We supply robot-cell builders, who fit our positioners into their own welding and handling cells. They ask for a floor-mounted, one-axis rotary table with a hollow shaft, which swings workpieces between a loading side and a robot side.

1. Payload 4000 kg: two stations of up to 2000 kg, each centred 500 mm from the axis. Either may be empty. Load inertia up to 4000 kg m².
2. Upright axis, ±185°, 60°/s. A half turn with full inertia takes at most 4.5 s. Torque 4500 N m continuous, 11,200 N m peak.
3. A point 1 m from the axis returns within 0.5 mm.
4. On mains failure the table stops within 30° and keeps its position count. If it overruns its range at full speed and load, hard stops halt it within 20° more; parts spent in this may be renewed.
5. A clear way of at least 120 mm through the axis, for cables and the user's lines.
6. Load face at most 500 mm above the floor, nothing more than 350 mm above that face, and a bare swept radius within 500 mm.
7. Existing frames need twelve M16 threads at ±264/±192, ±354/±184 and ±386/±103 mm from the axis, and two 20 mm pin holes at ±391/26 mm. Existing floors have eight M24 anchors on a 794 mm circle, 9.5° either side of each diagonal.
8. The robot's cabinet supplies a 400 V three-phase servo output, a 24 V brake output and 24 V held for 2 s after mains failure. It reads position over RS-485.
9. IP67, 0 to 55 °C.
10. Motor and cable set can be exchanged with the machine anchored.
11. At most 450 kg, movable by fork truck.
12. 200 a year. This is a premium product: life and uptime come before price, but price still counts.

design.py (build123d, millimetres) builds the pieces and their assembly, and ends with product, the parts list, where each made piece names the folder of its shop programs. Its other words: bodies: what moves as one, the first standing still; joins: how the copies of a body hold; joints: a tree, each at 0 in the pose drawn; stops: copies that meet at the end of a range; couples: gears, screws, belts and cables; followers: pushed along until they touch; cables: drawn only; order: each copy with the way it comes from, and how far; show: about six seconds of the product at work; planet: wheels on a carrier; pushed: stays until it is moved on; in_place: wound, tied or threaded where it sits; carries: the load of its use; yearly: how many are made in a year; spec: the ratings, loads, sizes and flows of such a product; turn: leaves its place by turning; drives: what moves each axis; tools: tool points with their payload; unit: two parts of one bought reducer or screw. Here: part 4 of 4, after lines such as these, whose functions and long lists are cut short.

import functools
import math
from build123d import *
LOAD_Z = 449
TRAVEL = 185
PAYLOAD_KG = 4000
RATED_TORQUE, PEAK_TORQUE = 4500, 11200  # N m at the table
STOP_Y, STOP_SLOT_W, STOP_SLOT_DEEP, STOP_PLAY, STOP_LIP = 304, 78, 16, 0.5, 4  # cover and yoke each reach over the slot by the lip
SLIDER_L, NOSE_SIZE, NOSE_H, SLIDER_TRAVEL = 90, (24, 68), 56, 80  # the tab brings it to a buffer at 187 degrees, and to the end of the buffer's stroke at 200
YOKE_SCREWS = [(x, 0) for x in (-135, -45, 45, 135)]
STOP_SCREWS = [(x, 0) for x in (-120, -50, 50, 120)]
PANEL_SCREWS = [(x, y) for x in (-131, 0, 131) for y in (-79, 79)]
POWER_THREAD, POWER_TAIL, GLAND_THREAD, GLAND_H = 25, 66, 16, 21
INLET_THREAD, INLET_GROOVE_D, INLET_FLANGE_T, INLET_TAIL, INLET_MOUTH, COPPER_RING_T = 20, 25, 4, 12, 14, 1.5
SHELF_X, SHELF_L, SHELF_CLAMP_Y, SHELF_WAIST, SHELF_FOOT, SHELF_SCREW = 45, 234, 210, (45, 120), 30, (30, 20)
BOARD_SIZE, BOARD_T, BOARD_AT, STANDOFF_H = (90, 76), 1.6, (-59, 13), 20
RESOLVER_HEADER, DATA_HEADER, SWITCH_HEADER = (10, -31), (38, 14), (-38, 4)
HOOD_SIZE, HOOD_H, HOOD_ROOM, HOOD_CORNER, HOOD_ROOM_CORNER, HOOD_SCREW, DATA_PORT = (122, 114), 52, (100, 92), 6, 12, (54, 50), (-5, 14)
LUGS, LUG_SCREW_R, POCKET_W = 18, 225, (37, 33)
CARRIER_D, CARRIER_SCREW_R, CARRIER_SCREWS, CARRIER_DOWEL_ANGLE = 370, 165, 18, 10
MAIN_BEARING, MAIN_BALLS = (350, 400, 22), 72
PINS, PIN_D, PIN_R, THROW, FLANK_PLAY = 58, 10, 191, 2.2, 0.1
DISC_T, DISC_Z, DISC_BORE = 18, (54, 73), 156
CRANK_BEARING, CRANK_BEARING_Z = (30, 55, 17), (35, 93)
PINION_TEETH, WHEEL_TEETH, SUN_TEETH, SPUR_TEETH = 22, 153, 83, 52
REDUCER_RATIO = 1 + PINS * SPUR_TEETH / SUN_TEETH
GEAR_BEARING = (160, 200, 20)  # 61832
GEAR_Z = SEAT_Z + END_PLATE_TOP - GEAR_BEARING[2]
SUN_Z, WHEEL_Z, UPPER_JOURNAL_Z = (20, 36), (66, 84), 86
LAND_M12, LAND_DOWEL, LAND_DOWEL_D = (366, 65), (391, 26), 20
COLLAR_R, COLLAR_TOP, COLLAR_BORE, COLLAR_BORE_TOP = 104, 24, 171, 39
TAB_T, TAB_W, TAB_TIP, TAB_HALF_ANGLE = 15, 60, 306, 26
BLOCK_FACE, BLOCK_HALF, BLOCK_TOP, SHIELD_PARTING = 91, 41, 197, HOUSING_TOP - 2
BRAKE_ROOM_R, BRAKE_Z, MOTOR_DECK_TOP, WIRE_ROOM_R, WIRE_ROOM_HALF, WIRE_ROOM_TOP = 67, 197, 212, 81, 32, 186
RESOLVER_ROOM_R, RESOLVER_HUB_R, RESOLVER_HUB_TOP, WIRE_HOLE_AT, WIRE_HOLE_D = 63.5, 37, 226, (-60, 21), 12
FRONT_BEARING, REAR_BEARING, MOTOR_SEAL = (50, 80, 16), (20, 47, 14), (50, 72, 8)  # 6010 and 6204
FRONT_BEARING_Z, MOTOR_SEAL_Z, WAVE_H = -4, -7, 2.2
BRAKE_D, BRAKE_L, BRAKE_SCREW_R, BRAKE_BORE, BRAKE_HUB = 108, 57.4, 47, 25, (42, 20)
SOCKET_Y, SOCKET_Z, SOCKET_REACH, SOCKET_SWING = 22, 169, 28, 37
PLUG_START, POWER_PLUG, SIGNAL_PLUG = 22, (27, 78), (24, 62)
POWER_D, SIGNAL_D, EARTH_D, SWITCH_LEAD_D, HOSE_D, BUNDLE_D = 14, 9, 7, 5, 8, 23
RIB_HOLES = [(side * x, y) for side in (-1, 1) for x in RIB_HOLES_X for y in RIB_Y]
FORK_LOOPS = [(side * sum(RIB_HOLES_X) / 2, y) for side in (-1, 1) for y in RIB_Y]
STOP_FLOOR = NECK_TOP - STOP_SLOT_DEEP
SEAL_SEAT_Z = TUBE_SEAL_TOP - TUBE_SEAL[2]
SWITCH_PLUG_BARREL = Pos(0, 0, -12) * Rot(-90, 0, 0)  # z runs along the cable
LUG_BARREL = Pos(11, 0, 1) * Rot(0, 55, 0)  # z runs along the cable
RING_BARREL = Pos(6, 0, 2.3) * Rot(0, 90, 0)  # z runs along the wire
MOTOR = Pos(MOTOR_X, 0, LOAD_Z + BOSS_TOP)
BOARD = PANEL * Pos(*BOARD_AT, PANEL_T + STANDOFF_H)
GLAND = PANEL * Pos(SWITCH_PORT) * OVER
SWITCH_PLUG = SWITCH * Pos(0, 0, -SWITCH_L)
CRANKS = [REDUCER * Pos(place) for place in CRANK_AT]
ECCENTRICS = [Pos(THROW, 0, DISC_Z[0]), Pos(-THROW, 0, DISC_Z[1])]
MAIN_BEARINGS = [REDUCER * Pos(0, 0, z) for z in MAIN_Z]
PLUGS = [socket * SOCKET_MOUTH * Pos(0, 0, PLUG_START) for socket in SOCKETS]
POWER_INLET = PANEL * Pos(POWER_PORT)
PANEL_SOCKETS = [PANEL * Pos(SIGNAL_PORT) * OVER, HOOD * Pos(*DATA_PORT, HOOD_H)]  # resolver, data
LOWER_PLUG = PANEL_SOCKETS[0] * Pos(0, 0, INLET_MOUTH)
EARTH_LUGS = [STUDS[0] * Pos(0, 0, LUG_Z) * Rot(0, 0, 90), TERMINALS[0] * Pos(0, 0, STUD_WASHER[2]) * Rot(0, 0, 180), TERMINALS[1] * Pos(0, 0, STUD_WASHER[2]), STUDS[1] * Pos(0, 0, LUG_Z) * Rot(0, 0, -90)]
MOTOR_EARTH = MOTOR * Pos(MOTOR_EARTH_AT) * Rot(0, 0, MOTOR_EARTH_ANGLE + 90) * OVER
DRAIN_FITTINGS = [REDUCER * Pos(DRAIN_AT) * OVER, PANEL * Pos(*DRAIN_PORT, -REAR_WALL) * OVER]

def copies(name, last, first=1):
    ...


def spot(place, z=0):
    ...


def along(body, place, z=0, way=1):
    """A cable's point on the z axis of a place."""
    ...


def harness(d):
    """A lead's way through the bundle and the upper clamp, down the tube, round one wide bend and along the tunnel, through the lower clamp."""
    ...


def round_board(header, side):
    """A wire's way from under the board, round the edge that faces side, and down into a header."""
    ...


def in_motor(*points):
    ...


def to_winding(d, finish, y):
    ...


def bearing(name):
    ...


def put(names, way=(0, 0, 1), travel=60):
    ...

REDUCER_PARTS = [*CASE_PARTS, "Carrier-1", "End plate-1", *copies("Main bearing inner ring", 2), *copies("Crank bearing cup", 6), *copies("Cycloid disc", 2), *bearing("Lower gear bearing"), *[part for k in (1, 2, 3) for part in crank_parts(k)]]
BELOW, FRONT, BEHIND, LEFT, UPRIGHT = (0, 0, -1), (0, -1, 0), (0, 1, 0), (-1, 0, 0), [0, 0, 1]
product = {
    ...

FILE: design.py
    "joins": [
        ["Dowel-1", "Carrier-1", "press"], ["Dowel-2", "Pin case-1", "press"], *[[name, "Base-1", "press"] for name in copies("Dowel", 6, 3)],
        ["Main seal-1", "Pin case-1", "press"], ["Tube seal-1", "Table-1", "press"], *[[name, "Motor flange-1", "press"] for name in copies("Motor seal", 2)],
        ["Upper gear bearing inner ring-1", "Double gear-1", "press"],
        ["Rear bearing O-ring-1", "End shield-1", "press"],  # only the rubber grips, and the ring slides under the wave washer
        ["Front bearing outer ring-1", "Motor flange-1", "press"], ["Stator stack-1", "Stator housing-1", "press"],
        *[[name, "Motor shaft-1", "press"] for name in ("Front bearing inner ring-1", "Rear bearing inner ring-1", "Magnet rotor-1", "Brake disc-1", "Brake key-1")],
        *[[name, "Connector plate-1", "weld"] for name in copies("Earth terminal", 2) + copies("Standoff", 4)],  # stud welds
    ],
    "joints": [
        {"name": "turn", "type": "hinge", "on": "base", "moves": "table", "at": spot(MAIN_BEARINGS[0], MAIN_BEARING[2] / 2), "axis": UPRIGHT, "range": [-TRAVEL, TRAVEL]},  # the controller's limits; a buffer begins 2 degrees beyond each, and brakes over 13 more
        {"name": "stop", "type": "slide", "on": "base", "moves": "stop slider", "at": [0, STOP_Y, STOP_FLOOR + STOP_SLOT_DEEP / 2], "axis": [1, 0, 0], "range": [-SLIDER_TRAVEL, SLIDER_TRAVEL]},
        *[{"name": f"crank {k}", "type": "hinge", "on": "base", "moves": f"crank {k}", "at": spot(crank, CRANK_BEARING_Z[0] + 7), "axis": UPRIGHT} for k, crank in enumerate(CRANKS, 1)],
        *[{"name": name, "type": "hinge", "on": "crank 1", "moves": name, "at": spot(CRANKS[0] * eccentric, DISC_T / 2), "axis": UPRIGHT} for name, eccentric in zip(("lower disc", "upper disc"), ECCENTRICS)],
        {"name": "double gear", "type": "hinge", "on": "table", "moves": "double gear", "at": [0, 0, GEAR_Z + UPPER_JOURNAL_Z + GEAR_BEARING[2] / 2], "axis": UPRIGHT},
        {"name": "rotor", "type": "hinge", "on": "table", "moves": "rotor", "at": spot(MOTOR, FRONT_BEARING_Z + FRONT_BEARING[2] / 2), "axis": UPRIGHT},
    ],
    "followers": [{"joint": "stop", "between": ["Stop slider-1", "Stop tab-1"], "pushed": True}],
    # A buffer holds the drive's peak torque unharmed, and by folding stops the fully loaded table from full speed; after such a crash, buffer, tab and tab screws are renewed.
    # The load's blow goes from the table straight to the tab; the reducer's teeth brake only rotor and gears, within their rating for an emergency stop
    "stops": [{"joint": "stop", "at": side * SLIDER_TRAVEL, "between": ["Stop slider-1", f"Stop buffer-{k}"]} for k, side in enumerate((-1, 1), 1)],
    "couples": [
        *[{"follows": name, "drive": "turn", "ratio": -PINS, "between": [f"Cycloid disc-{k}", "Pin case-1"], "unit": True} for k, name in enumerate(("lower disc", "upper disc"), 1)],
        *[{"follows": f"crank {k}", "drive": "lower disc", "ratio": -1, "between": [f"Roller cage-{2 * k - 1}", "Cycloid disc-1"], "unit": True} for k in (1, 2, 3)],
        # the sun drives all three spur gears, which stand on the fixed carrier; the ratio is counted from the turning table
        {"follows": "double gear", "drive": "crank 1", "ratio": -REDUCER_RATIO / PINS, "between": ["Double gear-1", "Spur gear-1"], "planet": True},
        {"follows": "rotor", "drive": "double gear", "ratio": -WHEEL_TEETH / PINION_TEETH, "between": ["Motor shaft-1", "Double gear-1"]},
    ],
    "drives": [{"joint": "turn", "by": ["Stator stack-1", "Magnet rotor-1"], "rated": RATED_TORQUE, "peak": PEAK_TORQUE, "speed": 60, "brake": True}],
    "tools": [{"on": "Table-1", "at": [0, 0, LOAD_Z], "payload_kg": PAYLOAD_KG}],
    "carries": [{"on": ["Table-1"], "newtons": round(PAYLOAD_KG * 9.81, -2)}],  # it stands by itself; for work it is anchored with eight M24

    # Oil: about 8 l of gear oil, to 12 under the filler's seat. It covers both meshes and the balls of the upper gear bearing; the air above it lies in the motor boss, behind the breather.
    #   The three lips above that level run in grease. The drain hose lies in the open bell, and ends at a plug of its own in the casting.
    # Supplies, all from the robot's cabinet, which also holds the stop button and its two-channel circuit.
    # A stop is of category 1: the amplifier brakes the table, in 0.9 s at most; then the brake shuts, and a safe timer cuts the amplifier after 1 s in any case.
    #   servo amplifier, 3 x 400 V, 12 A rated, 29 A peak: power inlet, motor cable (4 x 4 mm2), power plug and socket, stator winding
    #   brake output, 24 V, 1.3 A: the same inlet and cable (2 x 1 mm2), brake coil; without current the brake is shut
    #   logic, 24 V, 0.2 A: data inlet, resolver board, which makes 5 V and sends angle, turns, temperature and reference back on RS-485; its ground is earthed at a standoff.
    #     This rail is the cabinet's battery-backed one, held for 2 s after a mains failure, so the board stores its count of turns with the table at rest
    #   resolver, 7 V 8 kHz, and winding temperature sensor: the board's J2, signal inlet, screened signal cable (4 x 2 x 0.25 mm2) with a plug at each end, motor's socket
    #   reference switch, 24 V, 10 mA: the board's J3, gland, switch lead (3 x 0.34 mm2) and plug. The tab's edge reaches it at 173 degrees either way, and with the
    #     resolver's angle gives the zero; the controller checks its count there at each swing. It is also the overtravel switch: the tab's other edge
    #     comes at 186.7 degrees, ahead of the buffer, and the controller then cuts the amplifier and shuts the brake at once
    #   earth, 16 mm2: from the cabinet to the stud on the base, by a strap to the plate's terminals, and on to the stud on the table, past the bearings
    #   the motor cable's earth core runs from the inlet's earth pin and shell to a screw of its own in the end shield
    # The three leads are torsion cables for 360 degrees a metre. Each hangs free for 0.66 m or more between the two clamps, with one bend of 10 diameters or more: 285 degrees a metre at the stop, 305 after a crash
    "cables": [
        {"d": POWER_D, "finish": "#3a3c3f rubber", "through": [along("table", PLUGS[0], POWER_PLUG[1]), *harness(POWER_D), along("base", POWER_INLET, -POWER_TAIL)]},
        {"d": SIGNAL_D, "finish": "#2c2d30 rubber", "through": [along("table", PLUGS[1], SIGNAL_PLUG[1]), ["table", [-291, -78, 564], [0.1, -0.65, -0.75]], *harness(SIGNAL_D), along("base", LOWER_PLUG, SIGNAL_PLUG[1], -1)]},
        *[{"d": 1.6, "finish": "grey plastic", "through": [along("base", PANEL_SOCKETS[0] * Pos(-x * 0.8, 2), -INLET_TAIL, -1), *round_board((RESOLVER_HEADER[0] + x, RESOLVER_HEADER[1]), (0, -1))]} for x in (-7.5, -2.5, 2.5, 7.5)],  # twisted pairs
        {"d": SWITCH_LEAD_D, "finish": "black rubber", "through": [along("base", SWITCH_PLUG * SWITCH_PLUG_BARREL, 28), ["base", [5, 325, 150], [0.3, 0.3, -1]], ["base", [55, 330, 100], [1, 0, 0]], ["base", [85, 350, 140], [0, 0.6, 0.8]],
                                                                 along("base", GLAND, GLAND_H + 20, -1), along("base", GLAND, -6, -1)]},  # slack, so that the plate draws out
        {"d": 1.6, "finish": "grey plastic", "through": [along("base", GLAND, -6, -1), *round_board(SWITCH_HEADER, (-1, 0))]},
        {"d": EARTH_D, "finish": "#b9bcc0 rubber", "through": [along("table", EARTH_LUGS[0] * LUG_BARREL, 20), ["table", [-298, 39, 505], [0, -0.2, 1]], ["table", [-294, 8, 560], [0.1, -0.6, 0.8]], ["table", [-281, -48, 584], [0.1, -1, 0]],
                                                               ["table", [-277, -98, 559], [0.1, -0.7, -0.7]], *harness(EARTH_D), along("base", EARTH_LUGS[1] * LUG_BARREL, 20, -1)]},
        {"d": EARTH_D, "finish": "#b9bcc0 rubber", "through": [along("base", EARTH_LUGS[3] * LUG_BARREL, 20), ["base", [125, 555, 60], [-0.7, 0.7, -0.1]], ["base", [60, 570, 58], [-1, -0.3, 0]], ["base", [27, 525, 62], [0, -1, 0.1]],
                                                               along("base", EARTH_LUGS[2] * LUG_BARREL, 20, -1)]},  # strap, long enough to stay on when the plate is drawn out
        {"d": 2.6, "finish": "grey plastic", "through": [along("base", BOARD * Pos(DATA_HEADER), BOARD_T + 7), ["base", spot(BOARD * Pos(DATA_HEADER) * Pos(-10, 0), 19), [1, 0, 0]], ["base", spot(BOARD * Pos(DATA_PORT) * Pos(10, 0), 14), [1, 0, 0]],
                                                         along("base", PANEL_SOCKETS[1], -INLET_TAIL)]},
        {"d": 3.2, "finish": "#9acd32 plastic", "through": [*in_motor(((-BLOCK_FACE, 5 - SOCKET_Y, SOCKET_Z + 1), (1, 0, 0)), ((-76, 7 - SOCKET_Y, SOCKET_Z - 16), (0, 0, -1))), along("table", MOTOR_EARTH * RING_BARREL, 7, -1)]},  # motor's earth
        *[to_winding(3.2, "orange plastic", y - SOCKET_Y) for y in (-3.5, 0, 3.5)],  # phases
        *[{"d": 1.8, "finish": finish, "through": in_motor(((-BLOCK_FACE, y - SOCKET_Y, SOCKET_Z + 4), (1, 0, 0)), ((-BRAKE_D / 2 + 1, y - 14, SOCKET_Z - 6), (1, 0.2, 0)))} for y, finish in ((2, "red plastic"), (4.5, "black plastic"))],  # brake
        *[to_winding(1.4, "white plastic", y + SOCKET_Y) for y in (-2, 0)],  # temperature sensor
        {"d": 3, "finish": "blue plastic", "through": in_motor(((-BLOCK_FACE, SOCKET_Y, SOCKET_Z + 3), (1, 0, 0)), ((-72, SOCKET_Y, SOCKET_Z + 7), (0.8, 0, 0.6)), ((-63.5, SOCKET_Y, BRAKE_Z - 4), (0, 0, 1)), ((-58, 20, MOTOR_DECK_TOP + 3), (0.4, -0.1, 0.9)), ((-44, 16, RESOLVER_HUB_TOP + 0.5), (0.6, -0.2, 0.75)), ((-31, 11, RESOLVER_HUB_TOP + 5), (1, -0.3, 0.05)), ((-24, 9, RESOLVER_HUB_TOP + 5), (1, -0.3, 0)))},  # resolver, six cores
        {"d": HOSE_D, "finish": "clear plastic", "through": [along("base", DRAIN_FITTINGS[0], 21), ["base", [75, 180, 125], [0.45, 0.8, -0.4]], ["base", [135, 330, 72], [0.15, 1, -0.2]], along("base", DRAIN_FITTINGS[1], 21, -1)]},  # oil drain hose
    ],
    "order": [
        put("Base-1"), put("Drain fitting-2", FRONT, 20), put("Drain plug-1", BEHIND),
        put(copies("Fork loop", len(FORK_LOOPS))), put(copies("Fork screw", len(RIB_HOLES)), travel=100),
        put(copies("Dowel", 6, 3)), put("Stop slider-1"), put("Stop yoke-1"), put(copies("Yoke screw", len(YOKE_SCREWS)), travel=80),
        put("Stop buffer-1"), put("Buffer screw-1", LEFT), put("Stop buffer-2"), put("Buffer screw-2", (1, 0, 0)),
        put("Stop cover-1"), put(copies("Stop screw", len(STOP_SCREWS))), put("Reference switch-1", travel=80), put("Switch nut-1"), put("Switch plug-1", BELOW, 20),
        {"group": "drive", "steps": [
            put(REDUCER_PARTS), put(copies("Post screw", 6)),  # the reducer comes with these screws in it
            put("Main seal-1", BELOW), put("Dowel-1", BELOW), put("Dowel-2"), put("Case O-ring-1"),
            {"group": "tube", "steps": [put("Centre tube-1"), put("Tube O-ring-1", travel=230)]}, put("@tube", BELOW, 240), put(copies("Tube screw", 6), BELOW), put("Drain fitting-1", BELOW),
            {"group": "gear", "steps": [put("Double gear-1"), put(bearing("Upper gear bearing"))]}, put("@gear", travel=140), put("Table-1", travel=130),
            {"put": ["Tube seal-1"], "path": [[0, 0, COLLAR_TOP + 1 - SEAL_SEAT_Z], [14, 0, 0], [0, 0, 60]]},  # from above, in under the motor boss, and so it is changed too
            put(copies("Case screw", LUGS - 3), BELOW, 130), put("Stop tab-1", BELOW), put(copies("Tab screw", 3), BELOW, 130)]},

        put("@drive", travel=60), put(copies("Carrier screw", CARRIER_SCREWS), BELOW),
        {"group": "motor", "steps": [  # magnet rotor and brake hub are shrunk on the shaft beforehand; here each goes on with its unit
            put("Motor flange-1"),
            {"group": "rotor", "steps": [put("Motor shaft-1"), put(bearing("Front bearing"), BELOW, 140), put("Brake key-1", (1, 0, 0), 20)]}, put("@rotor", travel=150), put("Motor seal-1", BELOW, 110), put("Motor seal-2", BELOW, 110),
            {"group": "stator", "steps": [put("Stator housing-1"), put(["Stator stack-1", "Stator winding-1", "Magnet rotor-1"], travel=140), put("Housing O-ring-1", BELOW), put("Housing O-ring-2")]}, put("@stator", travel=240),
            put(["Brake body-1", "Brake armature-1", "Brake disc-1"], travel=100), put([*bearing("Rear bearing"), "Rear bearing O-ring-1"]), put("Wave washer-1"),  # in view, before the shield slides over them
            {"group": "shield", "steps": [put("End shield-1"), *[put(f"Motor earth {part}-1", BELOW) for part in ("lug", "washer", "screw")]]},
            put("@shield", travel=110), put(copies("Tie screw", 4), travel=160), put(copies("Brake screw", 3)),
            put(["Resolver stator-1", "Resolver rotor-1"]), put("Resolver washer-1"), put("Shaft screw-1"), put(copies("Resolver screw", 3)),
            put("Cover O-ring-1"), put("Motor cover-1"), put(copies("Cover screw", 4)),
            put(copies("Socket base", 2), LEFT), put(copies("Socket screw", 8), LEFT), put("Motor signal socket-1", LEFT), put("Motor power socket-1", LEFT)]},
        put("Motor O-ring-1"), put("@motor", travel=140), put(copies("Motor screw", 4)),
        put("Breather-1", BEHIND, 20), put("Filler ring-1"), put("Filler plug-1"),
        put("Earth stud-1"), put("Earth washer-2"), put("Earth nut-1"), put("Earth washer-1"), put("Earth lug-1"), put("Earth washer-3"), put("Earth nut-2"),
        put(["Power plug-1", "Signal plug-1"], Plane(PLUGS[0]).z_dir, 20),
        put("Cable holder-1"), put("Cable holder-2"),
        put(copies("Holder washer", 4)), put(copies("Holder screw", 4)),
        put("Clamp insert-1", FRONT), put("Clamp insert-2", BEHIND), put(copies("Clamp frame", 2), FRONT, 70), put(copies("Clamp frame", 4, 3), BEHIND, 70),
        put(copies("Clamp washer", 4), FRONT, 10), put(copies("Upper clamp screw", 4), FRONT, 45), put(copies("Clamp washer", 8, 5), BEHIND, 20), put(copies("Clamp nut", 4), BEHIND, 20),
        {"put": copies("Cable tie", 4), "in_place": "tied"},
        {"group": "panel", "steps": [  # the harness is made up on its plate, and goes in through the window
            put("Connector plate-1"), put("Earth terminal-1", FRONT), put(["Earth terminal-2", *copies("Standoff", 4)], BEHIND), put("Clamp shelf-1", FRONT), put(copies("Shelf screw", 2), FRONT, 20),
            put("Power inlet-1", FRONT, 40), put("Power inlet nut-1", BEHIND), put("Inlet O-ring-1", FRONT), put("Signal inlet-1", FRONT, 30), put("Inlet nut-1", BEHIND), put("Signal plug-2", FRONT, 20), put("Small gland-1", FRONT),
            *[put(name, FRONT) for name in ("Terminal washer-1", "Earth lug-2", "Earth washer-4", "Earth nut-3")], *[put(name, BEHIND) for name in ("Terminal washer-2", "Earth lug-3", "Earth washer-5", "Earth nut-4")],
            put("Clamp insert-3", BELOW), put("Clamp insert-4"), put(copies("Clamp frame", 6, 5), BELOW, 70), put(copies("Clamp frame", 8, 7), travel=70),
            put(copies("Clamp washer", 16, 13), travel=10), put(copies("Lower clamp screw", 4), travel=40), put(copies("Clamp washer", 12, 9), BELOW, 20), put(copies("Clamp nut", 8, 5), BELOW, 20),
            put("Resolver board-1", BEHIND), put(copies("Board screw", 4), BEHIND), put("Plate gasket-1", BEHIND), put(copies("Plate spacer", 4), BEHIND),
            {"group": "hood", "steps": [put("Board hood-1"), put("Inlet O-ring-2", BEHIND), put("Data inlet-1", BEHIND), put("Inlet nut-2", FRONT)]}, put("@hood", BEHIND), put(copies("Hood screw", 4), BEHIND, 70),
            put("Entry cover-1", BEHIND), put(copies("Entry screw", 2), BEHIND)]},
        put("@panel", BEHIND, SHELF_L + 10), put(copies("Plate screw", len(PANEL_SCREWS)), BEHIND),
        *[put(name, BEHIND) for name in ("Earth stud-2", "Earth washer-7", "Earth nut-6", "Earth washer-8", "Earth lug-4", "Earth washer-6", "Earth nut-5")],
    ],
    "show": [{"move": {"turn": 170}, "seconds": 3.3}, {"move": {"turn": 180, "stop": -(TAB_W + NOSE_SIZE[0]) / 2 - STOP_PLAY}, "seconds": 0.6}, {"move": {"turn": 0}, "seconds": 3.9}],
    "spec": {
        "grams": 411000,
        "ip": 67,
        "volts": 400,
        "watts": 6300,
        "loads": [{"joint": "turn", "newton_metres": RATED_TORQUE}, {"on": "Table-1", "newtons": round(PAYLOAD_KG / 2 * 9.81, -2), "way": list(BELOW), "at": [LAND_DOWEL[0], 0, LOAD_Z]}],  # the second: one station loaded
    },
}
